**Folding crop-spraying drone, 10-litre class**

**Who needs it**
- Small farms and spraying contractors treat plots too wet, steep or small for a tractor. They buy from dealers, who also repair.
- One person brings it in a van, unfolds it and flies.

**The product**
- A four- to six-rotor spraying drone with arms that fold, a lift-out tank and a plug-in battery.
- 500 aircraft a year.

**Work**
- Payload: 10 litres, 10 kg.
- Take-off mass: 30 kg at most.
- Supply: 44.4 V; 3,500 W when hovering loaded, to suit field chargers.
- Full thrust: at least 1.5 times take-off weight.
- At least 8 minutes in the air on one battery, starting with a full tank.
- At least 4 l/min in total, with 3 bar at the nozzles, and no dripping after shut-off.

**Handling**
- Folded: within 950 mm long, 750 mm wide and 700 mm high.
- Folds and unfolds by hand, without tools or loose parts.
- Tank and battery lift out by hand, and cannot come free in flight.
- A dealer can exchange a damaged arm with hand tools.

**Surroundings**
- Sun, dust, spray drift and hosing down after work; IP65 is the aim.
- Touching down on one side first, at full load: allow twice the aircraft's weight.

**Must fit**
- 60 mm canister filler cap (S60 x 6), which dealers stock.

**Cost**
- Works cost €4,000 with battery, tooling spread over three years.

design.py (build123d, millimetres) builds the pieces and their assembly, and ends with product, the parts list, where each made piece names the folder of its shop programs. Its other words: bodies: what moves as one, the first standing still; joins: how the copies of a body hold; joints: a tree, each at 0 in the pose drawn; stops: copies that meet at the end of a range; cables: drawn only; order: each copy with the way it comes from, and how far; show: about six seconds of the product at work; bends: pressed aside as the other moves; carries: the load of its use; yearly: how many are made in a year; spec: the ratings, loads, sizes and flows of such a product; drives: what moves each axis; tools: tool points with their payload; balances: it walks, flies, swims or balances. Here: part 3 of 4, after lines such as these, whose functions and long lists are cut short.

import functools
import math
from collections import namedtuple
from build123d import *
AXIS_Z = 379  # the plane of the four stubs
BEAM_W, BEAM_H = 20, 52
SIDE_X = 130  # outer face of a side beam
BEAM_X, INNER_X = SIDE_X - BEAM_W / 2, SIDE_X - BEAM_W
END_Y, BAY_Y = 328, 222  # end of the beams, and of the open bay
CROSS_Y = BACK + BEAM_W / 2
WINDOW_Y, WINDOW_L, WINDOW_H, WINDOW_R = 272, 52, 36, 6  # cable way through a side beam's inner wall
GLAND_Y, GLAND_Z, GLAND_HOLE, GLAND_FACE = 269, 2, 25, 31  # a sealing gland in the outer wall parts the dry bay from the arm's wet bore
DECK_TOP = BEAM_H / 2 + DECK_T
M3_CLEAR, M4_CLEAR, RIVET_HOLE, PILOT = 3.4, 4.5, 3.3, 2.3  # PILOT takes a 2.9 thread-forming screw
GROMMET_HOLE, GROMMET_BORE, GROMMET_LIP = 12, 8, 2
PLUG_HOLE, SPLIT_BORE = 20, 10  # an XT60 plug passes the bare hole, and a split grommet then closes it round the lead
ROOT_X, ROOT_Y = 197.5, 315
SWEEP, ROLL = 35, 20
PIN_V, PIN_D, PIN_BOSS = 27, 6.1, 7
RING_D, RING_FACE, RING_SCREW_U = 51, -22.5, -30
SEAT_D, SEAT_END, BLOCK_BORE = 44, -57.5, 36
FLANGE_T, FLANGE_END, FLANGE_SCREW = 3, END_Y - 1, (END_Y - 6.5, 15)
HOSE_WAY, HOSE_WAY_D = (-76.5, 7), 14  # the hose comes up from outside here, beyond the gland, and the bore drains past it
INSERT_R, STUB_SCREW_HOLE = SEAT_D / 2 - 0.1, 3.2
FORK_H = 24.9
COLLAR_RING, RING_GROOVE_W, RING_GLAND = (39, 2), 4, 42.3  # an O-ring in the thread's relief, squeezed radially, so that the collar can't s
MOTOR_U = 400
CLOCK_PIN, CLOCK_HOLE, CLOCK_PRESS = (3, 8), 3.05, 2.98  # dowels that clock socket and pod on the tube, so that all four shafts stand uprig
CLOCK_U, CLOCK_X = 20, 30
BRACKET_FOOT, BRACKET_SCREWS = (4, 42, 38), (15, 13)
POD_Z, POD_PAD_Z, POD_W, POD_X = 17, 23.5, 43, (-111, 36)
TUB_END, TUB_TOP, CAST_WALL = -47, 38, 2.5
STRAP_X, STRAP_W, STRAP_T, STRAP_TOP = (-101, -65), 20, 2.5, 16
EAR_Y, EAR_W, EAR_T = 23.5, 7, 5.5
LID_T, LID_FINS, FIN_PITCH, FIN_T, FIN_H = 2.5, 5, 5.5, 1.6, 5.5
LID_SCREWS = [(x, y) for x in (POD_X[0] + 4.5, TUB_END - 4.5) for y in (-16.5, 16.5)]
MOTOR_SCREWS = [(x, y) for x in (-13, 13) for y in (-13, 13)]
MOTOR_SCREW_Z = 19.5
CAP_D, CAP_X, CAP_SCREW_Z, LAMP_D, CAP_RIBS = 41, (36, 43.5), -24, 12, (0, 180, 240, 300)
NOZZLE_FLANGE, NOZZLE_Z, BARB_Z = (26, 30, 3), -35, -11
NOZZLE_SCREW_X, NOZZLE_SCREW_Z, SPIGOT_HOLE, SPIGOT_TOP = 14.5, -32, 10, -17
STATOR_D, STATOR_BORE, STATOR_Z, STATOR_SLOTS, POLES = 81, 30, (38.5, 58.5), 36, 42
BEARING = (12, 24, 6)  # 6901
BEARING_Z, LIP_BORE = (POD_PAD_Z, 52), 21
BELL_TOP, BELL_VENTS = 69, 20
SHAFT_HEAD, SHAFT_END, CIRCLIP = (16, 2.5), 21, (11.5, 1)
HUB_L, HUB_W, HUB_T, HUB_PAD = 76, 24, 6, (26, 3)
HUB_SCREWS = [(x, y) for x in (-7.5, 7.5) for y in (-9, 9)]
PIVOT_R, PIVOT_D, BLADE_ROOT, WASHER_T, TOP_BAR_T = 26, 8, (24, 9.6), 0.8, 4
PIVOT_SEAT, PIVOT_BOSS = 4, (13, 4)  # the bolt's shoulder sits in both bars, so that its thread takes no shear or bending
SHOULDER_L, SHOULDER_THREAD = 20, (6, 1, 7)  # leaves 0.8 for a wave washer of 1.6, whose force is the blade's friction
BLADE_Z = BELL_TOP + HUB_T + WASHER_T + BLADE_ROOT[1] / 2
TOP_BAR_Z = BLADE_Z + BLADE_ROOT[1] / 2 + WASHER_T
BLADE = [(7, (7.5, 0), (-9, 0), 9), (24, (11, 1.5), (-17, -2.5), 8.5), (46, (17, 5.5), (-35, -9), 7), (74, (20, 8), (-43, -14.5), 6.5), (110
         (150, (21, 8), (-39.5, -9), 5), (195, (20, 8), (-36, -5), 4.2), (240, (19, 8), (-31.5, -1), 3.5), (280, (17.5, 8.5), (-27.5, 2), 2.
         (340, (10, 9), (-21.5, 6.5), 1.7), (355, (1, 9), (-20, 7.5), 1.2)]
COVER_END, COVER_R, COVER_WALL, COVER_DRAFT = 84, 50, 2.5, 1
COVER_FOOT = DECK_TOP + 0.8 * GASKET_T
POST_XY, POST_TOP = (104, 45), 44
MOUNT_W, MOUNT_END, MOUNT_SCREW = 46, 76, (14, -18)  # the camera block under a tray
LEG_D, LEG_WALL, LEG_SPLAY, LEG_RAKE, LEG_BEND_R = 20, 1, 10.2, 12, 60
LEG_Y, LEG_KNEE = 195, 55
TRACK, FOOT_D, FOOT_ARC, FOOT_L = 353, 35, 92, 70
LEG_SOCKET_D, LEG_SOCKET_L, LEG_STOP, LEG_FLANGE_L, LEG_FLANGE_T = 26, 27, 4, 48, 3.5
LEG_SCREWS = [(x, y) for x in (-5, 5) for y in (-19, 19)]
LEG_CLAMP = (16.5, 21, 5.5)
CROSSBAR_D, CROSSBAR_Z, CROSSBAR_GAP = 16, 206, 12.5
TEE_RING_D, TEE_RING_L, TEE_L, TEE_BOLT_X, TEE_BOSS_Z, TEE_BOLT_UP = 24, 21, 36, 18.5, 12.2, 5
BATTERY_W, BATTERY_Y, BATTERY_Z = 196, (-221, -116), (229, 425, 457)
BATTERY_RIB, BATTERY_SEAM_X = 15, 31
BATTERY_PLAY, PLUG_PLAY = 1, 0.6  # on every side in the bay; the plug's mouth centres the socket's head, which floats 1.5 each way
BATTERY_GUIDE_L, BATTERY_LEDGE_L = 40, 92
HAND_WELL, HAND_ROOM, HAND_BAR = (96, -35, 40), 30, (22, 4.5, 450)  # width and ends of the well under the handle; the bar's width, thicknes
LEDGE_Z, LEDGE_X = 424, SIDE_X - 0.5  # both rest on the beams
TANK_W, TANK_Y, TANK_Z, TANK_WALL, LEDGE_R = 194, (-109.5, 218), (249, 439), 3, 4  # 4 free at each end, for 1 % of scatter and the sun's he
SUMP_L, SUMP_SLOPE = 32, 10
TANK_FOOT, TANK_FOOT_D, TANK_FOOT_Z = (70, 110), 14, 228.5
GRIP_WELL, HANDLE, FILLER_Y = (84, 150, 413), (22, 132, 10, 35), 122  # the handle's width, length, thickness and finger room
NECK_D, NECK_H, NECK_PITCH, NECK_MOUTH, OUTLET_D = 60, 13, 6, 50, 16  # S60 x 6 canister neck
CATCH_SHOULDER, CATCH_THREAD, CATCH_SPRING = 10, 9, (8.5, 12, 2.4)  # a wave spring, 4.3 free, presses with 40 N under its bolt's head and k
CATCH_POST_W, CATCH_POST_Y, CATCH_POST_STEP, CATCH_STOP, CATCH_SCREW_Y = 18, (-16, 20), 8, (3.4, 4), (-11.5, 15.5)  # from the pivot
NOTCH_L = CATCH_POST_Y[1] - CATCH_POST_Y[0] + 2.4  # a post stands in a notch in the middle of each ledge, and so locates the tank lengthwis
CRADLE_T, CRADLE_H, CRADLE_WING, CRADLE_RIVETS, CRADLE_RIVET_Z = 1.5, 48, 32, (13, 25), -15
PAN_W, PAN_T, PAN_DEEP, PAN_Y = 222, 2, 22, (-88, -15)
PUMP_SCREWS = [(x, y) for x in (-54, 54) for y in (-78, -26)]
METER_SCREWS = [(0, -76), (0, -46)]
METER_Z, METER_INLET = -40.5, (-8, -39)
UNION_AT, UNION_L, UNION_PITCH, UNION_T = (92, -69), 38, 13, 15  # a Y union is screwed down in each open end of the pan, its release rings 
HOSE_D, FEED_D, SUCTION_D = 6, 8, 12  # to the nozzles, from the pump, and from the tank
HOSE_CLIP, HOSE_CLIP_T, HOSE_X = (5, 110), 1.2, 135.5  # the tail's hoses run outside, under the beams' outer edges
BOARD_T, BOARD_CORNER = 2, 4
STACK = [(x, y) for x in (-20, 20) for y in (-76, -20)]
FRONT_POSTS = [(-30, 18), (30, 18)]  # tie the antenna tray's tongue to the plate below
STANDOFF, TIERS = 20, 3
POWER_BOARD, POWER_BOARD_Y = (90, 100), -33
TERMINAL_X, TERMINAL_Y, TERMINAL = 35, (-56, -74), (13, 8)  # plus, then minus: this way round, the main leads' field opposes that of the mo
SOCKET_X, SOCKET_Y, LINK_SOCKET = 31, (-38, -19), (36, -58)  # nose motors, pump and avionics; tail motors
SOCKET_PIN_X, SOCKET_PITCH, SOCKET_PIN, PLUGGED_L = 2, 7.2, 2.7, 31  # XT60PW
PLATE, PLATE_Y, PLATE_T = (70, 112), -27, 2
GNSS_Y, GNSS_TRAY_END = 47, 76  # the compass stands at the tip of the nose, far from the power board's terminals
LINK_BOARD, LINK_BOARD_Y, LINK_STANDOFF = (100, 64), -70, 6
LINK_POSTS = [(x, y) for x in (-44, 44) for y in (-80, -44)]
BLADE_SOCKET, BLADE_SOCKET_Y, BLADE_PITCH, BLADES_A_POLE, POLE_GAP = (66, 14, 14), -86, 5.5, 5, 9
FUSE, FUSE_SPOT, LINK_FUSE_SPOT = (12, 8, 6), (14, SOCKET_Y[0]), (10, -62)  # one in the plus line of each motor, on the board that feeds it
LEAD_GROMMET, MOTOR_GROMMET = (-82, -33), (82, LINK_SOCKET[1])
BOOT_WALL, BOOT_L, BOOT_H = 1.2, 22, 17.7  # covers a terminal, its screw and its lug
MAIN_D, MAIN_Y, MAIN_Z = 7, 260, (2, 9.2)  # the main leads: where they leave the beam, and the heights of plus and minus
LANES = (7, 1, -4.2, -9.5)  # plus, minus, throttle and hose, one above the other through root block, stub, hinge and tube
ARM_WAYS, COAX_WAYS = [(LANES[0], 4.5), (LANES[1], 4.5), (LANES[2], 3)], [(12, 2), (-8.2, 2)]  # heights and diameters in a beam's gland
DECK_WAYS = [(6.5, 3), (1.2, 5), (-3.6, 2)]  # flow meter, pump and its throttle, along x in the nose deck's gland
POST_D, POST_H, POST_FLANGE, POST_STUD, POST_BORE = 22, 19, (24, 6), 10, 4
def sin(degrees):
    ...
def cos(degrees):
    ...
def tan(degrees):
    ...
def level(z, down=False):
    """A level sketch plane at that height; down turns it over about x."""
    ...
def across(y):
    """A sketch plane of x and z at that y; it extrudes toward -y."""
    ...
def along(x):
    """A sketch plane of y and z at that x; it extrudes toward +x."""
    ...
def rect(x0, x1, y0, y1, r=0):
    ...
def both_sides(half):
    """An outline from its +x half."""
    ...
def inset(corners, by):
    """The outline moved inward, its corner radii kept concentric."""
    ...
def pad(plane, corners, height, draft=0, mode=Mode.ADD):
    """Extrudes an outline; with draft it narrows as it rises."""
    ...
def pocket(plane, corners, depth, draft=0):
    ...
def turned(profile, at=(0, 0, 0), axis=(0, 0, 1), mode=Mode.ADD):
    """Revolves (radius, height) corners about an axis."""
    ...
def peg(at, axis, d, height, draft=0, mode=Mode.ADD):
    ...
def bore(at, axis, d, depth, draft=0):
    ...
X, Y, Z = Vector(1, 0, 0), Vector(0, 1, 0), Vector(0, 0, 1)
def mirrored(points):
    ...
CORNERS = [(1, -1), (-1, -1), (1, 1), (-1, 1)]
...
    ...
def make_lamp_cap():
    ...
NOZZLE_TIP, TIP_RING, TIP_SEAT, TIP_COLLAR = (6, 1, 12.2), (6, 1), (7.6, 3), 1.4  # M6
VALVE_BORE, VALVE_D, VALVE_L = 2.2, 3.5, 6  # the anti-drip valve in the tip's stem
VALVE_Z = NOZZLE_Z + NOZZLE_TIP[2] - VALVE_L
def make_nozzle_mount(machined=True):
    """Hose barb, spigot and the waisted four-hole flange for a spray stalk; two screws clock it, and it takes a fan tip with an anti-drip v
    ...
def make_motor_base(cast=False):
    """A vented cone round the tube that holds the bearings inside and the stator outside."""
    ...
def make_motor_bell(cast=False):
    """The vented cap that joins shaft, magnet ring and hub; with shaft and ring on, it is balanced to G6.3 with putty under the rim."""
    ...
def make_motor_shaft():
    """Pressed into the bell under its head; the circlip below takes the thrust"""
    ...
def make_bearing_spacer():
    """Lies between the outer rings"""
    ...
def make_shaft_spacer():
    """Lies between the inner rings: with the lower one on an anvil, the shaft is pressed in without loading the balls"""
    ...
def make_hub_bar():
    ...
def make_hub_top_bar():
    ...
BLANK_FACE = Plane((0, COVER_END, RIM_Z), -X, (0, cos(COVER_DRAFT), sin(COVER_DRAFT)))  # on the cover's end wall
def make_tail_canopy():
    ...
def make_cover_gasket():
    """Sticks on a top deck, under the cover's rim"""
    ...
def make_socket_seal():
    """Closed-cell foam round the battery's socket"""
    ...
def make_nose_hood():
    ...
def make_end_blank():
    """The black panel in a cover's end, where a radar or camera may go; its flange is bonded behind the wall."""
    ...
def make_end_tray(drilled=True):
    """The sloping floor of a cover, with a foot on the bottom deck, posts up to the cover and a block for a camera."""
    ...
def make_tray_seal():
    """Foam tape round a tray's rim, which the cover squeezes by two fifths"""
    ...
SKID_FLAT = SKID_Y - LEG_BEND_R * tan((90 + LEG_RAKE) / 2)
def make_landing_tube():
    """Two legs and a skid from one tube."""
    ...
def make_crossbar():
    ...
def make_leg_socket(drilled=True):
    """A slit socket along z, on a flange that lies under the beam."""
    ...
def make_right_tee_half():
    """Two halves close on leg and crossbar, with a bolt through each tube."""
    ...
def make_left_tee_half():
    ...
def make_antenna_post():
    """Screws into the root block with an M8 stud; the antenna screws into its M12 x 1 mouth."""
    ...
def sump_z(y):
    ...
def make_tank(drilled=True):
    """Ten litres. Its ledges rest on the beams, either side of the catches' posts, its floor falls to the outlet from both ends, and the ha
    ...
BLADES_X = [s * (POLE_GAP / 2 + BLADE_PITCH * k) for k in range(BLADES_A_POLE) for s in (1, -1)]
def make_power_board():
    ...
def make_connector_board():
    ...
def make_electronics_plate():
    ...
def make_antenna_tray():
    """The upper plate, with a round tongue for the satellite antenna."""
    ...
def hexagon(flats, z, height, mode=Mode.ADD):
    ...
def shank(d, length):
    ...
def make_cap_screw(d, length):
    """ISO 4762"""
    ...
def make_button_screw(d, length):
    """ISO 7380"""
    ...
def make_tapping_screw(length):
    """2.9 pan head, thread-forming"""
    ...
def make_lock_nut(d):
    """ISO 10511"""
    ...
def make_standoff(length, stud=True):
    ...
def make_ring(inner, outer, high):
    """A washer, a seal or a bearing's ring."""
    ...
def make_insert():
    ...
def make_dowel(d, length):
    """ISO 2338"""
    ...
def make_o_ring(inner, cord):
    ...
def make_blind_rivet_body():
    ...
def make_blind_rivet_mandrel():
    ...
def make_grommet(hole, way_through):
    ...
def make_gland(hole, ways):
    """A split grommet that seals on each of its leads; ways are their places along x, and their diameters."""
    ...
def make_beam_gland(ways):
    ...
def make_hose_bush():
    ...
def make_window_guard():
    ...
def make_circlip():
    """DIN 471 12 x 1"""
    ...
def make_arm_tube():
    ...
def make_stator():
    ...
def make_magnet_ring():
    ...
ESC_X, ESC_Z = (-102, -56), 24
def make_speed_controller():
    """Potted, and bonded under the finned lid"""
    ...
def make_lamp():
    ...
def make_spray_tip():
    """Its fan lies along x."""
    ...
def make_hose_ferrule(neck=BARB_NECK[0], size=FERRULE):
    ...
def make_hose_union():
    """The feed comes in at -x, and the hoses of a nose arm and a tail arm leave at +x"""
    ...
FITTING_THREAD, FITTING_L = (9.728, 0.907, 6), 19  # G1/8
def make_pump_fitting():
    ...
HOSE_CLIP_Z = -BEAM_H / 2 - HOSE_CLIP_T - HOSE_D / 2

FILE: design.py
def make_hose_clip():
    """A P-clip; its tabs lie under z = 0, and its loop at +x"""
    reach, r = HOSE_X - BEAM_X - HOSE_CLIP[0], HOSE_D / 2 + HOSE_CLIP_T
    with BuildPart() as clip:
        pad(level(0, down=True), rect(-4.5, reach, -4.5, 4.5), 2 * HOSE_CLIP_T)
        peg((reach, -4.5, -r), Y, 2 * r, 9)
        bore((reach, -4.5, -r), Y, HOSE_D, 9)
        bore((0, 0, 0), -Z, M3_CLEAR, 2 * HOSE_CLIP_T)
    return clip.part


FOIL = [(0, 0, 0), (0, 0.5, 0), (0.35, 0.7, 1.6), (0.75, 0.4, 1.2), (1, 0, 0)]  # poles of each face: share of the chord, of the thickness and of the camber


def make_ccw_blade():
    """It lies along x from its pivot, and its leading edge is at +y."""
    root_d, root_t = BLADE_ROOT
    with BuildPart() as blade:
        for x, lead, trail, thick in BLADE:
            nose, chord = Vector(*lead), Vector(*trail) - Vector(*lead)
            up = Vector(chord.Y, -chord.X).normalized()
            camber = min(0.04, x / 1500) * chord.length
            with BuildSketch(along(x)):
                with BuildLine():
                    for side in (1, -1):
                        Bezier([nose + chord * s + up * (side * t * thick + bow * camber) for s, t, bow in FOIL])
                make_face()
        loft()
        peg((0, 0, -root_t / 2), Z, root_d, root_t)
        bore((0, 0, -root_t), Z, PIVOT_D + 0.1, 2 * root_t)
    return blade.part


def make_cw_blade():
    with BuildPart() as blade:
        add(mirror(make_ccw_blade(), Plane.XZ, mode=Mode.PRIVATE))
    return blade.part


def make_shoulder_screw(length, threaded):
    d, shoulder = SHOULDER_THREAD[0], PIVOT_D / 2 - 0.015
    with BuildPart() as bolt:
        turned([*shank(d, length + threaded)[:3], (d / 2, -length), (shoulder, -length), (shoulder, 0), (7, 0), (7, 2), (6.5, 2.5), (0, 2.5)])
        hexagon(4, -0.5, 3, Mode.SUBTRACT)
    return bolt.part


def make_foot_sleeve():
    """Foam tube, pushed along the landing tube onto its bend."""
    with BuildPart() as sleeve:
        with BuildSketch(Plane.YZ) as ring:
            Circle(FOOT_D / 2)
            Circle(0.97 * LEG_D / 2, mode=Mode.SUBTRACT)
        extrude(amount=-FOOT_L)
        revolve(ring.sketch, Axis((0, 0, LEG_BEND_R), -Y), FOOT_ARC)
    return sleeve.part


def make_position_antenna():
    with BuildPart() as antenna:
        turned([(0, -7), (6, -7), (6, 0), (9, 0), (9, 31.5, 0.6), (0, 31.5)])
    return antenna.part


def make_whip_antenna():
    with BuildPart() as whip:
        turned([(0, POST_STUD), (4, POST_STUD), (4, 0), (5.5, 0), (5.5, -4), (3.3, -5), (2.9, -45), (1.9, -102, 1.5), (0, -102)])
    return whip.part


BATTERY_T = BATTERY_Y[1] - BATTERY_Y[0]
PLUG_Y, PLUG_Z = -END_Y - BLADE_SOCKET_Y, AXIS_Z + DECK_TOP + LINK_STANDOFF + BOARD_T + BLADE_SOCKET[2]  # the top of the battery's socket
PLUG_BLADE, SENSE_SHORT = (1.6, 8, 12), 4  # thickness, width and height of the aircraft's blades; the middle one, which tells the pack that it is seated, is shorter
POLE_Z, SLOT_PLAY = (2.6, 14.5), 0.5  # the pack's contacts lie 2 behind slots in its lid
POLE_BLOCK = rect(POLE_GAP / 2 - 2, max(BLADES_X) + 2, -PLUG_BLADE[1] / 2 - 1.5, PLUG_BLADE[1] / 2 + 1.5)


def hand_well():
    """Room for four fingers under the battery's handle, with a drain to the front"""
    (wide, rear, front), floor = HAND_WELL, HAND_BAR[2] - HAND_ROOM
    pocket(level(floor), rect(-wide / 2, wide / 2, rear, front, 8), HAND_ROOM + 10)
    pocket(level(floor), rect(-4, 4, 0, BATTERY_T), 3)


def make_battery_case():
    half, deep, (foot, top, _) = BATTERY_W / 2, BATTERY_T / 2, BATTERY_Z
    ledge, sill, guide = AXIS_Z + BEAM_H / 2, AXIS_Z - BEAM_H / 2, INNER_X - BATTERY_PLAY
    with BuildPart() as case:
        pad(level(foot), rect(-half, half, -deep, deep, 2), top - foot)
        pad(across(BATTERY_GUIDE_L / 2), both_sides([(half, sill), (guide, sill + 12), (guide, LEDGE_Z)]), BATTERY_GUIDE_L)
        for y in (BATTERY_LEDGE_L / 2, -NOTCH_L / 2):  # ledges, either side of the catches' posts
            pad(across(y), rect(-LEDGE_X, LEDGE_X, ledge, LEDGE_Z, LEDGE_R), (BATTERY_LEDGE_L - NOTCH_L) / 2)
        hand_well()
        with Locations((0, 0, foot)), GridLocations(2 * BATTERY_SEAM_X, 0, 2, 1):
            Box(2, BATTERY_T, 2, mode=Mode.SUBTRACT)  # seams of the base
        with Locations((0, 0, (foot + 11 + ledge) / 2)), GridLocations(2 * BATTERY_SEAM_X, BATTERY_T, 2, 2):
            Box(1, 3, ledge - foot - 11, mode=Mode.SUBTRACT)
        with Locations((0, 0, (foot + 11 + ledge) / 2)), GridLocations(BATTERY_RIB, BATTERY_T, 12, 2):
            Box(3, 3, ledge - foot - 11, mode=Mode.SUBTRACT)
        with Locations((0, 0, foot - 1.2)), GridLocations(2 * half - 21, BATTERY_T - 20, 2, 2):
            Box(12, 12, 2.4)
        for z in (foot + 39, foot + 105):
            with Locations((0, 0, z)), GridLocations(2 * half - 11, BATTERY_T, 2, 2):
                Cylinder(1.6, 3, rotation=(90, 0, 0), mode=Mode.SUBTRACT)  # case screws
    return case.part

def make_battery_lid():
    half, deep, (_, foot, top) = BATTERY_W / 2 + 1.5, BATTERY_T / 2, BATTERY_Z
    socket_y, socket_top, (bar_w, bar_t, bar_z), (thick, wide, high) = PLUG_Y - BATTERY_MID, PLUG_Z, HAND_BAR, PLUG_BLADE
    with BuildPart() as lid:
        pad(across(deep), both_sides([(half, foot), (half, top - 9), (half - 10, top, 2), (67, top, 2), (43, top - 14)]), BATTERY_T)
        for s in (1, -1):  # the shoulders slope toward both faces, and each has a dimple in its end
            pocket(along(-half), [(s * deep, top - 11), (s * deep, top + 1), (s * (deep - 24), top + 1)], 2 * half)
            pocket(across(12), [(s * (half - 4), top - 8), (s * (half - 10), top - 2), (s * half, top)], 24)
        pad(level(foot), rect(-70, 70, HAND_WELL[2], HAND_WELL[2] + 4), bar_z - foot)  # wall of the hand's hollow
        hand_well()
        pad(along(-70), rect(-bar_w / 2, bar_w / 2, bar_z, bar_z + bar_t, 2), 140)  # handle
        pad(level(socket_top - 7), rect(-43, 43, socket_y - 11, 8 - deep, 4), top - socket_top)  # plug housing
        pocket(level(foot, down=True), rect(-half, half, -deep, deep), 10)
        pad(level(top - 14), rect(-13, 13, 3.5 - deep, 16.5 - deep, 2), 16, 5)  # the pack's on and off button
        mouth = inset(rect(-BLADE_SOCKET[0] / 2, BLADE_SOCKET[0] / 2, socket_y - BLADE_SOCKET[1] / 2, socket_y + BLADE_SOCKET[1] / 2), -PLUG_PLAY)
        pocket(level(socket_top - 7), mouth, 7 + PLUG_PLAY)
        pocket(level(socket_top - 7), inset(mouth, -1.5), 2.5, 31)  # lead-in
        for s in (1, -1):
            pocket(level(socket_top + POLE_Z[0]), [(s * x, socket_y + y) for x, y, _ in POLE_BLOCK], POLE_Z[1] - POLE_Z[0])
        for x in (0, *BLADES_X):
            pocket(level(socket_top), inset(rect(x - thick / 2, x + thick / 2, socket_y - wide / 2, socket_y + wide / 2), -SLOT_PLAY), POLE_Z[0] if x else high - SENSE_SHORT + 1)
    return lid.part


def make_battery_pole():
    """Five sprung sockets in one block"""
    thick, wide, high = PLUG_BLADE
    with BuildPart() as pole:
        pad(level(POLE_Z[0]), POLE_BLOCK, POLE_Z[1] - POLE_Z[0])
        for x in BLADES_X[::2]:
            pocket(level(0), rect(x - thick / 2, x + thick / 2, -wide / 2 - SLOT_PLAY, wide / 2 + SLOT_PLAY), high + 1)
    return pole.part


BLADE_ROOT_L = 6  # in the socket's head


def make_socket_blade():
    thick, wide, high = PLUG_BLADE
    with BuildPart() as blade:
        pad(across(wide / 2), both_sides([(thick / 2, -BLADE_ROOT_L), (thick / 2, high - 1.2), (0.2, high)]), wide)
    return blade.part


def make_blade_socket():
    long, wide, high = BLADE_SOCKET
    with BuildPart() as socket:
        pad(Plane.XY, rect(-long / 2, long / 2, -wide / 2, wide / 2, 1), high)
        chamfer(socket.faces().sort_by(Axis.Z)[-1].edges(), 0.8)
        for x in (0, *BLADES_X):
            with Locations((x, 0, high)):
                Box(*PLUG_BLADE[:2], 2 * (BLADE_ROOT_L + (0 if x else SENSE_SHORT)), mode=Mode.SUBTRACT)
    return socket.part


XT60 = [(-7.8, 0), (7.8, 0), (7.8, 5.5), (5.2, 8.2), (-7.8, 8.2)]  # keyed by its cut corner


def make_power_socket():
    with BuildPart() as socket:
        pad(along(0), XT60, 16)
        pocket(along(9), inset(XT60, 0.8), 7)
    return socket.part


def make_power_plug():
    with BuildPart() as plug:
        pad(along(9), inset(XT60, 0.78), 7)
        pad(along(16), XT60, PLUGGED_L - 16)
    return plug.part


def make_board_fuse():
    long, wide, high = FUSE
    with BuildPart() as fuse:
        pad(level(0.3), rect(1 - long / 2, long / 2 - 1, 0.3 - wide / 2, wide / 2 - 0.3), high - 0.6)
        for s in (1, -1):  # soldered end caps
            pad(Plane.XY, rect(s * (long / 2 - 3), s * long / 2, -wide / 2, wide / 2), high)
    return fuse.part


def make_board_terminal():
    side, high = TERMINAL
    with BuildPart() as terminal:
        pad(Plane.XY, rect(-side / 2, side / 2, -side / 2, side / 2, 1), high)
        bore((0, 0, high), -Z, 6, high - 0.6)
    return terminal.part


def make_terminal_boot():
    half = TERMINAL[0] / 2
    with BuildPart() as boot:
        pad(level(0.3), rect(-half - BOOT_WALL, BOOT_L, -half - BOOT_WALL, half + BOOT_WALL, 2), BOOT_H - 0.3)
        fillet(boot.faces().sort_by(Axis.Z)[-1].edges(), 1)
        pocket(level(0), rect(-half, BOOT_L - BOOT_WALL, 0.1 - half, half - 0.1, 1), BOOT_H - BOOT_WALL)  # its cheeks grip the terminal
        pocket(along(half), both_sides([(MAIN_D / 2 + 0.1, 0), (MAIN_D / 2 + 0.1, TERMINAL[1] + LUG_Z + MAIN_D / 2 + 0.1, MAIN_D / 2)]), BOOT_L)
    return boot.part


LUG_Z = 4.3  # its barrel's axis


def make_ring_lug():
    with BuildPart() as lug:
        pad(Plane.XY, [(-5.5, -5.5, 5), (10, -5.5), (10, 5.5), (-5.5, 5.5, 5)], 1.5)
        peg((8, 0, LUG_Z), X, 8, 12)
        bore((0, 0, 0), Z, 6.4, 1.5)
    return lug.part


def make_module(long, wide, high):
    """An avionics unit in its case, with a row of sockets in each end"""
    with BuildPart() as unit:
        pad(Plane.XY, rect(-long / 2, long / 2, -wide / 2, wide / 2, 3), high)
        chamfer(unit.faces().sort_by(Axis.Z)[-1].edges(), 1)
        with Locations((0, 0, high / 2)), GridLocations(long, wide / 4, 2, 3):
            Box(1, wide / 5, high / 2, mode=Mode.SUBTRACT)
    return unit.part


def make_satellite_antenna():
    with BuildPart() as puck:
        turned([(0, 0), (28, 0), (28, 14, 6), (0, 14)])
    return puck.part


PAN_FLOOR = -DECK_TOP - PAN_DEEP
PUMP_Y, PUMP_AXIS_Z = -52, PAN_FLOOR - 29
PUMP_INLET, PUMP_OUTLET = (36, -62, PAN_FLOOR - 52), (44, PUMP_Y + 38, PAN_FLOOR - 24)
FEED_BARB, FEED_FERRULE, SUCTION_BARB, SUCTION_FERRULE = 6, (9, 9.8, 7), 9, (13, 14, 10)


def make_pump():
    """123 x 76 x 52"""
    with BuildPart() as pump:
        pad(level(PAN_FLOOR - 4, down=True), rect(-61.5, 61.5, -PUMP_Y - 33, -PUMP_Y + 33, 5), 3)
        peg((-61.5, PUMP_Y, PUMP_AXIS_Z), X, 46, 75)
        pad(level(PAN_FLOOR - 4, down=True), rect(10, 61.5, -PUMP_Y - 38, -PUMP_Y + 38, 8), 34)
        for x, y in PUMP_SCREWS:
            peg((x, y, PAN_FLOOR), -Z, 10, 9)
            bore((x, y, PAN_FLOOR), -Z, 4, 8)
        peg(PUMP_INLET, Z, SUCTION_BARB, 16)
        bore(PUMP_INLET, Z, SUCTION_BARB - 2, 18)
        bore(PUMP_OUTLET, -Y, FITTING_THREAD[0], FITTING_THREAD[2] + 2)
    return pump.part


METER_HALF, METER_FRONT, METER_BARB_L = 38, -30, 9


def make_flow_meter():
    """With a barbed inlet, and a barbed outlet to each side"""
    floor, tip, inlet = PAN_FLOOR + PAN_T, METER_HALF + METER_BARB_L, (METER_INLET[0], METER_FRONT + METER_BARB_L, METER_INLET[1])
    with BuildPart() as meter:
        pad(level(floor), rect(-METER_HALF, METER_HALF, -82, METER_FRONT, 4), 15)
        peg((-tip, UNION_AT[1], METER_Z), X, FEED_BARB, 2 * tip)
        peg(inlet, -Y, FEED_BARB, METER_BARB_L + 1)
        bore((-tip, UNION_AT[1], METER_Z), X, FEED_BARB - 2, 2 * tip)
        bore(inlet, -Y, FEED_BARB - 2, inlet[1] - UNION_AT[1])
        for x, y in METER_SCREWS:
            bore((x, y, floor), Z, 3, 6)
    return meter.part


CAMERA_Y, CAMERA_Z = MOUNT_END + 0.25, -59


def make_camera():
    """With two lamps, on its own bracket."""
    with BuildPart() as camera:
        pad(across(CAMERA_Y + 2.5), both_sides([(10.5, CAMERA_Z), (10.5, -27), (19, -23), (19, -13, 2)]), 2.5)
        pad(across(CAMERA_Y + 14), rect(-31, 31, CAMERA_Z - 6.5, CAMERA_Z + 6.5, 6), 22)
        for x, d in ((-20, 9), (0, 11), (20, 9)):
            peg((x, CAMERA_Y + 14, CAMERA_Z), Y, d, 2, 20)
        for s in (1, -1):
            bore((s * MOUNT_SCREW[0], CAMERA_Y, MOUNT_SCREW[1]), Y, 3.2, 3)
            bore((s * 16, CAMERA_Y - 8, CAMERA_Z), Y, 3.5, 1)  # screws of the lamps
        pocket(across(CAMERA_Y - 7), rect(-10.5, 10.5, CAMERA_Z - 7, CAMERA_Z + 7), 2)  # the camera's back, between the lamps
    return camera.part


def make_filler_neck():
    """Its flange is spin-welded onto the tank"""
    mouth, neck = NECK_MOUTH / 2, NECK_D / 2
    with BuildPart() as filler:
        turned([(mouth - 2, -3), (mouth - 0.1, -3), (mouth - 0.1, 0), (neck + 6, 0), (neck + 6, 2), (neck, 2), (neck, NECK_H), (mouth - 2, NECK_H)])
    return filler.part


def make_tank_cap():
    """Vented at its middle"""
    neck = NECK_D / 2
    with BuildPart() as cap:
        turned([(0.8, NECK_H + 2.5), (neck + 2.5, NECK_H + 2.5, 1.5), (neck + 3, 3), (neck, 3), (neck, NECK_H), (0.8, NECK_H)])
        with BuildSketch(level(3)):
            with PolarLocations(neck + 3, 12):
                Circle(1.8)
        extrude(amount=NECK_H - 2)
    return cap.part


def make_tank_handle():
    """Hot-plate welded in the well, over the middle of the tank"""
    wide, long, thick, room = HANDLE
    with BuildPart() as handle:
        pad(along(-wide / 2), both_sides([(long / 2, 0), (long / 2, room + thick, 16)]), wide)
        pocket(along(-wide / 2), both_sides([(long / 2 - 14, 0), (long / 2 - 14, room, 8)]), wide)
    return handle.part


def make_tank_foot():
    """Spin-welded square to the sloping floor; the four keep the outlet off the ground"""
    r = TANK_FOOT_D / 2
    long = (sump_z(TANK_FOOT[1]) - TANK_FOOT_Z - r) / cos(SUMP_SLOPE) + r
    with BuildPart() as foot:
        turned([(0, 0), (r + 5, 0), (r + 5, 2.5), (r, 2.5, 2), (r, long, r - 0.5), (0, long)])
    return foot.part


OUTLET_DROP, OUTLET_TIP = 10.5, 34


def make_tank_outlet():
    """A weld-on bung with a strainer, and a self-sealing coupling for the 12 mm hose"""
    with BuildPart() as outlet:
        turned([(0, -OUTLET_DROP - 7.8), (8, -OUTLET_DROP - 7.8, 2), (8, -2.5), (12, -2.5), (12, 0), (OUTLET_D / 2 - 0.1, 0), (OUTLET_D / 2 - 0.1, 5), (7, 14), (0, 14)])
        turned([(0, 0), (7.5, 0), (7.5, OUTLET_TIP - 12), (SUCTION_BARB / 2, OUTLET_TIP - 12), (SUCTION_BARB / 2, OUTLET_TIP), (0, OUTLET_TIP)], (0, 0, -OUTLET_DROP), Y)
        bore((0, 0, -OUTLET_DROP - 4), Z, 9, OUTLET_DROP + 15)
        bore((0, 0, -OUTLET_DROP), Y, 7, OUTLET_TIP)
        for direction in (X, Y):
            bore(5.5 * Z - 10 * direction, direction, 6, 20)
    return outlet.part


# ---------------------------------------------------------------- where the copies go
def heads(place, spots, z, up=Z):
    """Screws at these spots whose heads bear at that height and face up or down."""
    return [place * frame_at((x, y, z), X, up) for x, y in spots]


def facing(place, at, direction):
    return place * Location(Plane(at, z_dir=direction))


def in_stub(corner, u, aside, z):
    """A point of the frame: u along a stub, aside of its axis toward the hinge pin, and z above it."""
    sx, sy = corner
    return sx * (ROOT_X + u * cos(SWEEP) + aside * sin(SWEEP)), sy * (ROOT_Y + u * sin(SWEEP) - aside * cos(SWEEP)), z


SIDES = (1, -1)
ENDS = [TAIL, NOSE]
STACK_Z = [k * (STANDOFF + PLATE_T) - BEAM_H / 2 for k in range(TIERS + 1)]  # what each tier stands on
STACK_Y, RECEIVER_Y, POWER_MODULE_Y = sum(y for _, y in STACK) / len(STACK), 1, 8
LINK_Z = DECK_TOP + LINK_STANDOFF
AT = {
    "lower deck screws": heads(TAIL, DECK_SCREWS + COVER_SCREWS, -DECK_TOP, -Z) + heads(NOSE, [s for s in DECK_SCREWS if s not in CROSS_SPOTS], -DECK_TOP, -Z),
    "upper deck screws": [s for end in ENDS for s in heads(end, DECK_SCREWS, DECK_TOP)],
    "flange screws": [facing(FRAME, (sx * (SIDE_X + FLANGE_T), sy * FLANGE_SCREW[0], s * FLANGE_SCREW[1]), sx * X) for sx, sy in CORNERS for s in SIDES],
    "ring screws": [facing(stub, RING_SCREW_U * X + d * (RING_D / 2), d) for stub in STUBS for d in STUB_WAYS],
    "inserts": [facing(stub, RING_SCREW_U * X + d * INSERT_R, d) for stub in STUBS for d in STUB_WAYS],
    "bracket screws": [facing(clip, (CLIP_FOOT_X + BRACKET_FOOT[0] + 0.05, y, z), X) for clip in CLIPS for y, z in CLIP_SCREWS],
    "catches": [post * Pos(0, 0, CATCH_POST_H) for post in CATCH_POSTS],
    "catch screws": [s for post in CATCH_POSTS for s in heads(post, [(0, y) for y in CATCH_SCREW_Y], CATCH_POST_STEP)],
    "guards": [FRAME * Pos(sx * INNER_X, sy * WINDOW_Y) * Rot(0, 0, 90 - 90 * sx) for sx, sy in CORNERS],
    "glands": [FRAME * frame_at((sx * SIDE_X, sy * GLAND_Y, GLAND_Z), Z, sx * X) for sx, sy in CORNERS],
    "hose clips": [FRAME * frame_at((sx * (BEAM_X + HOSE_CLIP[0]), sy * HOSE_CLIP[1], -BEAM_H / 2), sx * X, Z) for sx, sy in CORNERS],
    "cradle rivets": [facing(FRAME, (sx * (INNER_X - CRADLE_T), y, z), -sx * X) for sx in SIDES for y, z in BEAM_RIVETS],
    "pan screws": heads(NOSE, COVER_SCREWS + CROSS_SPOTS, -DECK_TOP - PAN_T, -Z),
    "cover screws": [s for end in ENDS for s in heads(end, COVER_SCREWS, COVER_FOOT + COVER_WALL)],
    "tray screws": heads(TAIL, TRAY_SCREWS, -DECK_TOP, -Z) + heads(NOSE, TRAY_SCREWS, -DECK_TOP - PAN_T, -Z),
    "post screws": [s for end in ENDS for s in heads(end, mirrored([POST_XY]), POST_TOP - COVER_WALL, -Z)],
    "camera screws": [facing(NOSE, (s * MOUNT_SCREW[0], CAMERA_Y + 2.5, MOUNT_SCREW[1]), Y) for s in SIDES],
    "board screws": [*heads(NOSE, STACK, -DECK_TOP, -Z), *heads(NOSE, STACK + FRONT_POSTS, STACK_Z[3]), *heads(NOSE, FRONT_POSTS, STACK_Z[2] - PLATE_T, -Z),
                     *heads(TAIL, LINK_POSTS, LINK_Z + BOARD_T), *heads(NOSE, METER_SCREWS, PAN_FLOOR, -Z)],
    "pump screws": heads(NOSE, PUMP_SCREWS, PAN_FLOOR + PAN_T),
    "grommets": heads(TAIL, TAIL_GROMMETS, DECK_TOP),
    "split grommets": heads(TAIL, TAIL_PLUG_HOLES, DECK_TOP) + heads(NOSE, [LEAD_GROMMET], PAN_FLOOR + PAN_T),
    "sockets": [*(NOSE * frame_at((sx * SOCKET_X, y, STACK_Z[1]), sx * X, Z) for sx in SIDES for y in SOCKET_Y),
                *(TAIL * frame_at((sx * LINK_SOCKET[0], LINK_SOCKET[1], LINK_Z + BOARD_T), sx * X, Z) for sx in SIDES)],
    "terminals": heads(NOSE, [(TERMINAL_X, y) for y in TERMINAL_Y], STACK_Z[1]),
    "fuses": heads(NOSE, mirrored([FUSE_SPOT]), STACK_Z[1]) + heads(TAIL, mirrored([LINK_FUSE_SPOT]), LINK_Z + BOARD_T),
    "tank feet": [facing(Pos(0, TANK_MID), (x, s * y, sump_z(y)), (0, s * sin(SUMP_SLOPE), -cos(SUMP_SLOPE))) for x, y in mirrored([TANK_FOOT]) for s in SIDES],
    "clock pins": [pod * Pos(x, 0, top - 0.3 - CLOCK_PIN[1]) for pod in PODS for x, top in ((CLOCK_U - MOTOR_U, shell_r(CLOCK_U)), (CLOCK_X, POD_PAD_Z))],
    "unions": [NOSE * frame_at((x, y, METER_Z), x * X, Z) for x, y in UNION_SPOTS],
    "union screws": heads(NOSE, UNION_SPOTS, METER_Z + UNION_T / 2),
    "feed ferrules": [*(facing(NOSE, (sx * METER_HALF, UNION_AT[1], METER_Z), sx * X) for sx in SIDES), facing(NOSE, (METER_INLET[0], METER_FRONT, METER_INLET[1]), Y)],
    "suction ferrules": [facing(NOSE, Vector(PUMP_INLET) + 14 * Z, -Z), facing(Pos(0, TANK_MID, TANK_Z[0]), (0, OUTLET_TIP - 12, -OUTLET_DROP), Y)],
    "leg sockets": [frame_at((sx * LEG_TOP_X, sy * LEG_Y, AXIS_Z - BEAM_H / 2), (-sx * cos(LEG_SPLAY), 0, -sin(LEG_SPLAY)), way(LEGS[sx], -Z)) for sx, sy in CORNERS],
    "leg screws": [s for sx, sy in CORNERS for s in heads(FRAME * Pos(sx * BEAM_X, sy * LEG_Y), LEG_SCREWS, -BEAM_H / 2 - LEG_FLANGE_T, -Z)],
    "feet": [LEGS[sx] * Rot(0, 0, 90 - 90 * sy) * Pos(SKID_FLAT, 0) for sx, sy in CORNERS],
    "crossbars": [frame_at((0, sy * TEE_Y, CROSSBAR_Z), X, way(tee, Z)) for tee, (_, sy) in zip(TEES[::2], CORNERS[::2])],
    "tee bolts": [facing(tee, at + out * TEE_BOSS_Z, out) for tee, out in zip(TEES, TEE_OUT) for at in TEE_BOLTS],
    "hinge bolts": [facing(stub, (0, PIN_V, -sx * (FORK_H - 0.22)), -sx * Z) for stub, (sx, _) in zip(STUBS, CORNERS)],
    "clamp screws": [s for pod in PODS for s in heads(pod, EARS, STRAP_TOP - EAR_T, -Z)],
    "motor screws": [s for pod in PODS for s in heads(pod, MOTOR_SCREWS, MOTOR_SCREW_Z, -Z)],
    "lid screws": [s for pod in PODS for s in heads(pod, LID_SCREWS, TUB_TOP + LID_T)],
    "cap screws": [facing(pod, (CAP_X[0] + 3, 0, CAP_SCREW_Z), X) for pod in PODS],
    "nozzle screws": [s for pod in PODS for s in heads(pod, NOZZLE_SCREWS, NOZZLE_SCREW_Z, -Z)],
    "hub screws": [s for pod in PODS for s in heads(pod, HUB_SCREWS, BELL_TOP + HUB_T + HUB_PAD[1])],
    "bearings": [pod * Pos(0, 0, z) for pod in PODS for z in BEARING_Z],
    "pivots": [pod * Pos(0, s * PIVOT_R, BLADE_Z) * Rot(0, 0, 180) for pod in PODS for s in SIDES],
}
AT["leg bolts"] = [facing(socket, (LEG_CLAMP[0], LEG_CLAMP[2] + 0.03, LEG_CLAMP[1]), Y) for socket in AT["leg sockets"]]
AT["washers"] = [pivot * Pos(0, 0, z) for pivot in AT["pivots"] for z in (-BLADE_ROOT[1] / 2 - WASHER_T, BLADE_ROOT[1] / 2)]
AT["blade springs"] = [pivot * Pos(0, 0, TOP_BAR_Z + TOP_BAR_T - BLADE_Z) for pivot in AT["pivots"]]
AT["blade bolts"] = [pivot * Pos(0, 0, BELL_TOP + HUB_T - PIVOT_SEAT + SHOULDER_L - BLADE_Z) for pivot in AT["pivots"]]
CCW_PIVOTS, CW_PIVOTS = (0, 1, 6, 7), (2, 3, 4, 5)  # neighbours turn opposite ways, so left and right blades are mirror images


def behind(bolts, grip):
    """The nuts of these bolts."""
    return [bolt * Pos(0, 0, -grip) * Rot(180, 0, 0) for bolt in bolts]


def each(places, piece):
    return [place * piece for place in places]


if __name__ == "__main__":
    m3x6, m3x8, m3x10 = (make_cap_screw(3, length) for length in (6, 8, 10))
    tapping_screw = make_tapping_screw(13)
    assembly = Compound(children=[
        FRAME * Pos(BEAM_X, 0) * make_right_side_beam(),  # Right side beam-1
        FRAME * Pos(-BEAM_X, 0) * make_left_side_beam(),  # Left side beam-1
        FRAME * Pos(BEAM_X, 0) * make_lead_duct(),  # Lead duct-1
        *each(AT["guards"], make_window_guard()),  # Window guard
        *each(AT["glands"][:2], make_beam_gland(ARM_WAYS)),  # Tail gland
        *each(AT["glands"][2:], make_beam_gland(ARM_WAYS + COAX_WAYS)),  # Nose gland
        NOSE * Pos(*LEAD_GROMMET, -BEAM_H / 2) * make_gland(PLUG_HOLE, DECK_WAYS),  # Deck gland-1
        *each([end * Pos(0, CROSS_Y) * Rot(0, 0, 90) for end in ENDS], make_cross_beam()),  # Cross beam
        TAIL * Pos(0, 0, -DECK_TOP) * make_tail_bottom_deck(),  # Tail bottom deck-1
        NOSE * Pos(0, 0, -DECK_TOP) * make_nose_bottom_deck(),  # Nose bottom deck-1
        TAIL * Pos(0, 0, BEAM_H / 2) * make_tail_top_deck(),  # Tail top deck-1
        NOSE * Pos(0, 0, BEAM_H / 2) * make_nose_top_deck(),  # Nose top deck-1
        *each(BLOCKS[::2], make_right_root_block()),  # Right root block
        *each(BLOCKS[1::2], make_left_root_block()),  # Left root block
        *each(AT["lower deck screws"] + AT["upper deck screws"], m3x8),  # Deck screw
        *each(AT["flange screws"], m3x8),  # Flange screw
        *each([FRAME * Pos(in_stub(corner, *HOSE_WAY, -DECK_TOP)) for corner in CORNERS], make_hose_bush()),  # Hose bush
        *each(STUBS, make_stub()),  # Stub
        *each(AT["inserts"], make_insert()),  # Stub insert
        *each(AT["ring screws"], m3x8),  # Stub screw
        *each(CLIPS, make_clip_bracket()),  # Clip bracket
        *each(CLIPS, make_clip_liner()),  # Clip liner
        *each(AT["bracket screws"], m3x8),  # Bracket screw
        FRAME * Pos(0, CRADLE_Y) * Rot(0, 0, 180) * make_battery_cradle(),  # Battery cradle-1
        *each(AT["cradle rivets"], make_blind_rivet_body()),  # Cradle rivet
        *each(AT["cradle rivets"], make_blind_rivet_mandrel()),  # Rivet mandrel
        *each(AT["catches"], make_bay_catch()),  # Bay catch
        *each([catch * Pos(0, 0, CATCH_SEAT_Z) for catch in AT["catches"]], make_ring(*CATCH_SPRING)),  # Catch spring
        *each([catch * Pos(0, 0, CATCH_SHOULDER) for catch in AT["catches"]], make_shoulder_screw(CATCH_SHOULDER, CATCH_THREAD)),  # Catch bolt
        *each(CATCH_POSTS, make_catch_post()),  # Catch post
        *each(AT["catch screws"], make_cap_screw(3, 12)),  # Catch screw
        *each(AT["leg sockets"], make_leg_socket()),  # Leg socket
        *each(AT["leg screws"], m3x8),  # Leg socket screw
        *each(AT["leg bolts"], make_cap_screw(4, 20)),  # Leg clamp bolt
        *each(behind(AT["leg bolts"], 2 * LEG_CLAMP[2] + 0.06), make_lock_nut(4)),  # Leg clamp nut
        *each([LEGS[1], LEGS[-1] * Rot(0, 0, 180)], make_landing_tube()),  # Landing tube
        *each(AT["feet"], make_foot_sleeve()),  # Foot sleeve
        *each(TEES, make_right_tee_half()),  # Right tee half
        *each(TEES, make_left_tee_half()),  # Left tee half
        *each(AT["crossbars"], make_crossbar()),  # Crossbar
        *each(AT["tee bolts"], make_cap_screw(3, 30)),  # Tee bolt
        *each(behind(AT["tee bolts"], 2 * TEE_BOSS_Z), make_lock_nut(3)),  # Tee nut
        *each(ENDS, make_end_tray()),  # End tray
        *each(ENDS, make_tray_seal()),  # Tray seal
        *each(AT["tray screws"], tapping_screw),  # Tray screw
        TAIL * make_tail_canopy(),  # Tail canopy-1
        NOSE * make_nose_hood(),  # Nose hood-1
        *each([end * Location(BLANK_FACE) for end in ENDS], make_end_blank()),  # End blank
        *each(AT["cover screws"], m3x10),  # Cover screw
        *each(AT["post screws"], tapping_screw),  # Post screw
        *each(AT["camera screws"], tapping_screw),  # Camera screw
        *each(heads(NOSE, ANTENNA_SPOTS, DECK_TOP), make_antenna_post()),  # Antenna post
        *each(heads(NOSE, ANTENNA_SPOTS, DECK_TOP + POST_H), make_position_antenna()),  # Position antenna
        *each(heads(NOSE, ANTENNA_SPOTS, -DECK_TOP), make_whip_antenna()),  # Whip antenna
        NOSE * make_camera(),  # Camera-1
        *each(AT["grommets"], make_grommet(GROMMET_HOLE, GROMMET_BORE)),  # Grommet
        *each(AT["split grommets"], make_grommet(PLUG_HOLE, SPLIT_BORE)),  # Split grommet
        *each([end * Pos(0, 0, DECK_TOP) for end in ENDS], make_cover_gasket()),  # Cover gasket
        TAIL * Pos(0, 0, LINK_Z + BOARD_T) * make_socket_seal(),  # Socket seal-1
        *each(heads(NOSE, STACK, STACK_Z[0]) + heads(NOSE, FRONT_POSTS, STACK_Z[2]), make_standoff(STANDOFF, stud=False)),  # Base standoff
        *each(heads(NOSE, STACK, STACK_Z[1]) + heads(NOSE, STACK, STACK_Z[2]), make_standoff(STANDOFF)),  # Standoff
        *each(heads(TAIL, LINK_POSTS, DECK_TOP), make_standoff(LINK_STANDOFF)),  # Short standoff
        *each(heads(TAIL, LINK_POSTS, BEAM_H / 2, -Z), make_lock_nut(3)),  # Standoff nut
        *each(AT["board screws"], m3x6),  # Board screw
        NOSE * Pos(0, POWER_BOARD_Y, STACK_Z[1] - BOARD_T) * make_power_board(),  # Power board-1
        *each(AT["sockets"], make_power_socket()),  # Power socket
        *each(AT["sockets"], make_power_plug()),  # Power plug
        *each(AT["fuses"], make_board_fuse()),  # Board fuse
        *each(AT["terminals"], make_board_terminal()),  # Board terminal
        *each([t * Pos(0, 0, TERMINAL[1]) for t in AT["terminals"]], make_ring_lug()),  # Ring lug
        *each([t * Pos(0, 0, TERMINAL[1] + 1.5) for t in AT["terminals"]], make_cap_screw(6, 8)),  # Terminal screw
        *each(AT["terminals"], make_terminal_boot()),  # Terminal boot
        NOSE * Pos(0, PLATE_Y, STACK_Z[2] - PLATE_T) * make_electronics_plate(),  # Electronics plate-1
        NOSE * Pos(0, 0, STACK_Z[3] - PLATE_T) * make_antenna_tray(),  # Antenna tray-1
        NOSE * Pos(0, STACK_Y, STACK_Z[2]) * make_module(60, 46, 18),  # Flight controller-1
        NOSE * Pos(0, POWER_MODULE_Y, STACK_Z[2]) * make_module(50, 32, 14),  # Power module-1
        NOSE * Pos(0, STACK_Y, STACK_Z[3]) * make_module(60, 44, 14),  # Positioning module-1
        NOSE * Pos(0, RECEIVER_Y, STACK_Z[3]) * make_module(50, 34, 12),  # Receiver-1
        NOSE * Pos(0, GNSS_Y, STACK_Z[3]) * make_satellite_antenna(),  # Satellite antenna-1
        TAIL * Pos(0, LINK_BOARD_Y, LINK_Z) * make_connector_board(),  # Connector board-1
        TAIL * Pos(0, BLADE_SOCKET_Y, LINK_Z + BOARD_T) * make_blade_socket(),  # Battery socket-1
        *each([Pos(x, PLUG_Y, PLUG_Z - (0 if x else SENSE_SHORT)) for x in (*BLADES_X, 0)], make_socket_blade()),  # Socket blade
        Pos(0, BATTERY_MID) * make_battery_case(),  # Battery case-1
        Pos(0, BATTERY_MID) * make_battery_lid(),  # Battery lid-1
        *each([Pos(0, PLUG_Y, PLUG_Z) * Rot(0, 0, turn) for turn in (0, 180)], make_battery_pole()),  # Battery pole
        NOSE * Pos(0, 0, -DECK_TOP) * make_pump_pan(),  # Pump pan-1
        *each(AT["pan screws"], m3x10),  # Pan screw
        NOSE * make_pump(),  # Pump-1
        *each(AT["pump screws"], make_button_screw(4, 8)),  # Pump screw
        NOSE * make_flow_meter(),  # Flow meter-1
        facing(NOSE, PUMP_OUTLET, Y) * make_pump_fitting(),  # Pump fitting-1

        *each(AT["feed ferrules"], make_hose_ferrule(FEED_BARB, FEED_FERRULE)),  # Feed ferrule
        *each(AT["suction ferrules"], make_hose_ferrule(SUCTION_BARB, SUCTION_FERRULE)),  # Suction ferrule
        Pos(0, TANK_MID) * make_tank(),  # Tank-1
        Pos(0, TANK_MID, TANK_Z[0]) * make_tank_outlet(),  # Tank outlet-1
        Pos(0, TANK_MID + FILLER_Y, TANK_Z[1]) * make_filler_neck(),  # Filler neck-1
        Pos(0, TANK_MID + FILLER_Y, TANK_Z[1]) * make_tank_cap(),  # Tank cap-1
        Pos(0, TANK_MID, GRIP_WELL[2]) * make_tank_handle(),  # Tank handle-1
        *each(AT["tank feet"], make_tank_foot()),  # Tank foot
        *each(AT["unions"], make_hose_union()),  # Hose union
        *each(AT["union screws"], make_cap_screw(3, 25)),  # Union screw
        *each(behind(AT["union screws"], UNION_T + PAN_T), make_lock_nut(3)),  # Union nut
        *each(AT["hose clips"], make_hose_clip()),  # Hose clip
        *each([clip * Pos(0, 0, -2 * HOSE_CLIP_T) * Rot(180, 0, 0) for clip in AT["hose clips"]], m3x8),  # Hose clip screw
        *each(AT["clock pins"], make_dowel(*CLOCK_PIN)),  # Clocking pin
        *each(PODS, make_arm_tube()),  # Arm tube
        *each(ARMS, make_arm_socket()),  # Arm socket
        *each([facing(arm, (RING_GROOVE_U + RING_GROOVE_W / 2, 0, 0), X) for arm in ARMS], make_o_ring(*COLLAR_RING)),  # Collar ring
        *each(ARMS, make_lock_collar()),  # Lock collar
        *each(AT["hinge bolts"], make_button_screw(6, 60)),  # Hinge bolt
        *each(behind(AT["hinge bolts"], 2 * (FORK_H - 0.22)), make_lock_nut(6)),  # Hinge nut
        *each(PODS, make_pod_body()),  # Pod body
        *each([pod * Pos(x, 0) for pod in PODS for x in STRAP_X], make_pod_strap()),  # Pod strap
        *each(PODS, make_pod_clamp()),  # Pod clamp
        *each(AT["clamp screws"], make_cap_screw(3, 12)),  # Pod screw
        *each(PODS, make_speed_controller()),  # Speed controller
        *each([pod * Pos(LID_MID, 0, TUB_TOP) for pod in PODS], make_controller_lid()),  # Controller lid
        *each(AT["lid screws"], m3x8),  # Lid screw
        *each(PODS, make_lamp_cap()),  # Lamp cap
        *each(PODS, make_lamp()),  # Lamp
        *each(AT["cap screws"], m3x8),  # Lamp cap screw
        *each(PODS, make_nozzle_mount()),  # Nozzle mount
        *each(AT["nozzle screws"], m3x10),  # Nozzle screw
        *each([pod * Pos(0, 0, NOZZLE_Z + (TIP_COLLAR + TIP_SEAT[1]) / 2) for pod in PODS], make_o_ring(*TIP_RING)),  # Tip ring
        *each([pod * Rot(0, 0, -sx * sy * SWEEP) for pod, (sx, sy) in zip(PODS, CORNERS)], make_spray_tip()),  # Spray tip
        *each([pod * Pos(0, 0, VALVE_Z) for pod in PODS], make_ring(VALVE_BORE, VALVE_D + 0.08, VALVE_L)),  # Drip valve
        *each([pod * Pos(0, 0, SPIGOT_TOP) for pod in PODS], make_hose_ferrule()),  # Hose ferrule
        *each(PODS, make_motor_base()),  # Motor base
        *each(AT["motor screws"], make_cap_screw(4, 12)),  # Motor screw
        *each(PODS, make_stator()),  # Stator
        *each(AT["bearings"], make_ring(15.8, BEARING[1], BEARING[2])),  # Bearing outer ring
        *each(AT["bearings"], make_ring(BEARING[0], 15.8, BEARING[2])),  # Bearing inner ring
        *each([pod * Pos(0, 0, BEARING_Z[0] + BEARING[2]) for pod in PODS], make_bearing_spacer()),  # Bearing spacer
        *each([pod * Pos(0, 0, BEARING_Z[0] + BEARING[2]) for pod in PODS], make_shaft_spacer()),  # Shaft spacer
        *each(PODS, make_motor_shaft()),  # Motor shaft
        *each([pod * Pos(0, 0, POD_PAD_Z - CIRCLIP[1]) for pod in PODS], make_circlip()),  # Circlip
        *each(PODS, make_motor_bell()),  # Motor bell
        *each(PODS, make_magnet_ring()),  # Magnet ring
        *each([pod * Pos(0, 0, BELL_TOP) for pod in PODS], make_hub_bar()),  # Hub bar
        *each(AT["hub screws"], make_cap_screw(3, 14)),  # Hub screw
        *each([pod * Pos(0, 0, TOP_BAR_Z) for pod in PODS], make_hub_top_bar()),  # Hub top bar
        *each(AT["washers"], make_ring(PIVOT_D + 0.2, 20, WASHER_T)),  # Blade washer
        *each(AT["blade springs"], make_ring(8.4, 16, 0.5)),  # Blade wave washer
        *each(AT["blade bolts"], make_shoulder_screw(SHOULDER_L, SHOULDER_THREAD[2])),  # Blade bolt
        *each([AT["pivots"][k] for k in CCW_PIVOTS], make_ccw_blade()),  # CCW blade
        *each([AT["pivots"][k] for k in CW_PIVOTS], make_cw_blade()),  # CW blade
    ])


# ---------------------------------------------------------------- leads and hoses
# Main rail: the 12-cell pack, 44.4 V, 79 A hovering and 223 A at peak, through its own protection and a 250 A socket into the connector board.
#   The pack's contacts are dead until the socket's short middle blade, which is on minus, tells it that it is seated, and its button is pressed. It then charges
#   the controllers' 4 mF through 22 ohm (2.3 A, half a second) before its MOSFETs close. Its button isolates the rail; the radio disarms the motors.
#   The connector board feeds the tail motors. One 10 mm2 pair (41 A hovering, 113 A peak) goes on through the duct in the right beam to the power board's 250 A terminals.
# Each motor: an 80 A fuse and an XT60 on the board in its own bay (pad 1 is minus), a 4 mm2 pair (19 A hovering, 55 A peak) to its 80 A controller, and three phase leads to the stator.
#   The controller's throttle lead comes from the flight controller and reports its current, by which the compass is corrected; the controller feeds the pod's lamp at 12 V.
# Pump: fused XT60, 44.4 V, 2.5 A, with its own driver, and a throttle lead from the flight controller.
# Avionics: fused XT60 to the power module, which gives 5 V, 3 A to the flight controller, and through it to receiver, positioning module,
#   satellite antenna, flow meter and camera. Coaxial leads join the posts to the positioning module and the whips to the receiver.
# Liquid: tank, 12 mm hose, pump, 8 mm hose, flow meter, two Y unions, and one unbroken 6 mm hose to each nozzle; every end is crimped or in a push-in socket.
#   All of it lies outside the bays: a hose enters its arm from below, on the wet side of the beam's gland.
# An arm comes off with its XT60 and throttle plug in the bay, and its hose at the union's ring in the pan's open end.
# In the bays each power pair is twisted, sleeved and tied to the board pillars; twist, sleeve, ties, signal plugs and the small fuses of pump and avionics aren't drawn
def laid(body, place, corners, d):
    """Points and directions along straight runs that are joined by bends of a little over three diameters."""
    corners, radius = [point(place, *c) for c in corners], 3.02 * d
    stations = [(corners[0], (corners[1] - corners[0]).normalized())]
    for a, b, c in zip(corners, corners[1:], corners[2:]):
        p, q = (b - a).normalized(), (c - b).normalized()
        half = p.get_angle(q) / 2
        reach = radius * tan(half)
        stations += [(b - p * reach, p), *([(b + (q - p).normalized() * (radius / cos(half) - radius), (p + q).normalized())] if half > 15 else []), (b + q * reach, q)]
    stations.append((corners[-1], (corners[-1] - corners[-2]).normalized()))
    kept = [s for s, before in zip(stations, [None] + stations) if before is None or (s[0] - before[0]).length > 1.5]
    return [[body, [round(v, 2) for v in at], [round(v, 4) for v in heading]] for at, heading in kept]


def lead(d, finish, corners, sx=1, body="frame", place=FRAME):
    return {"d": d, "finish": finish, "through": laid(body, place, [(sx * x, y, z) for x, y, z in corners], d)}


HOSE = "#202022 plastic"
HINGE_ASIDE = 3  # leads and hose cross the folded hinge on a 24 mm arc about its pin
SNAKE = [(25, HINGE_ASIDE), (70, -8), (115, 8), (160, -8), (205, 8), (250, -6), (290, 0)]  # the store for that arc's 52 mm: as the arm opens, the snake closes into a coil in the tube


def arm_leads(k):
    (sx, sy), arm, gland_y = CORNERS[k], f"{CORNER_NAMES[k]} arm", CORNERS[k][1] * GLAND_Y

    def stub(u, aside, z):
        return in_stub((1, sy), u, aside, z)

    def through_gland(z):
        return stub((GLAND_Y - ROOT_Y + HINGE_ASIDE * cos(SWEEP)) / sin(SWEEP), HINGE_ASIDE, z)

    def power(pole, z):
        side = -pole * sx * SOCKET_PITCH / 2  # seen from the plug, plus is the socket's right-hand pole
        if sy > 0:
            x, y, high = SOCKET_X + PLUGGED_L, END_Y + SOCKET_Y[0] - side, STACK_Z[1] + 4
            return [(x, y, high), (x + 8, y, high), (90, GLAND_Y + 9 - side, z), (104, gland_y, z)]
        y, high, close = END_Y + LINK_SOCKET[1], LINK_Z + BOARD_T + 4, 2 * side / 3
        return [(LINK_SOCKET[0] + PLUGGED_L, -y - side, high), (MOTOR_GROMMET[0], -y - close, high), (MOTOR_GROMMET[0], -y - close, z), (108, gland_y, z)]

    def throttle(z):
        """From the flight controller down beside the cross beam; both of the tail's go through the right beam's duct."""
        start, drop, turn, lane = [(266, 72, MAIN_Y + 1, 118), (271, 84, MAIN_Y - 4, 115), (261, 61, 0, 0), (261, 61, 0, 0)][k]
        down = [(30, start, 27), (drop - 20, start, 27), (drop, 247, 27), (drop, 247, z)]
        if sy > 0:
            return [*down, (98, gland_y, z)]
        beam = [*down, (102, turn, z), (lane, turn, z)]
        return [*beam, (lane, gland_y, z)] if sx > 0 else [*((-x, y, z) for x, y, z in [*beam, (lane, -turn, z)]), (70, -turn, z), (98, gland_y, z)]

    def over_hinge(d, finish, z, in_frame, in_pod):
        cable = lead(d, finish, [*in_frame, stub(-1, HINGE_ASIDE, z)], sx)
        in_tube = [(u - MOTOR_U, -sx * sy * aside, z) for u, aside in [(1, HINGE_ASIDE), *SNAKE]]
        cable["through"] += laid(arm, PODS[k], in_tube + in_pod, d)
        return cable

    runs = [("red rubber", power(1, LANES[0]), -82), ("black rubber", power(-1, LANES[1]), -75), ("grey rubber", throttle(LANES[2]), -69)]
    leads = [over_hinge(d, finish, z, [*in_frame, through_gland(z)], [(x, 0, z), (x, 0, ESC_Z)]) for (finish, in_frame, x), (z, d) in zip(runs, ARM_WAYS)]
    outlet, (rise_x, rise_y, _) = (UNION_AT[0] + UNION_L / 2, END_Y + UNION_AT[1] + sy * UNION_PITCH / 2, METER_Z), stub(*HOSE_WAY, 0)
    if sy > 0:
        outside = [outlet, (rise_x - 4.8, outlet[1], METER_Z)]
    else:
        along_beam = [(HOSE_X, y, z) for y, z in ((outlet[1], METER_Z), (BAY_Y, METER_Z), (LEG_Y, HOSE_CLIP_Z), (-LEG_Y, HOSE_CLIP_Z), (-BAY_Y - 10, METER_Z))]
        outside = [outlet, *along_beam, (rise_x - 2, rise_y + 4.3, METER_Z)]
    inside = [stub(HOSE_WAY[0] + 1.2, HOSE_WAY[1] - 0.5, LANES[3]), stub(SEAT_END + 15, HINGE_ASIDE, LANES[3])]
    leads.append(over_hinge(HOSE_D, HOSE, LANES[3], outside + inside, [(-60, 0, LANES[3]), (-30, 0, BARB_Z + 18.2), (0, 0, BARB_Z + 18.2), (0, 0, BARB_Z)]))
    for a in (168, 180, 192):  # phases, through three vents of the base
        leads.append(lead(3, "black rubber", [(r * cos(a), r * sin(a), z) for r, z in ((ESC_X[1] / cos(a), 26.5), (46.5, 26.5), (25.5, STATOR_Z[0] - 2.5))], 1, arm, PODS[k]))
    return leads + [lead(2, "black rubber", [(-63, 0, ESC_Z), (-63, 0, 12), (8, 0, 12), (28, 0, 0), (CAP_X[1] - 5.5, 0, 0)], 1, arm, PODS[k])]
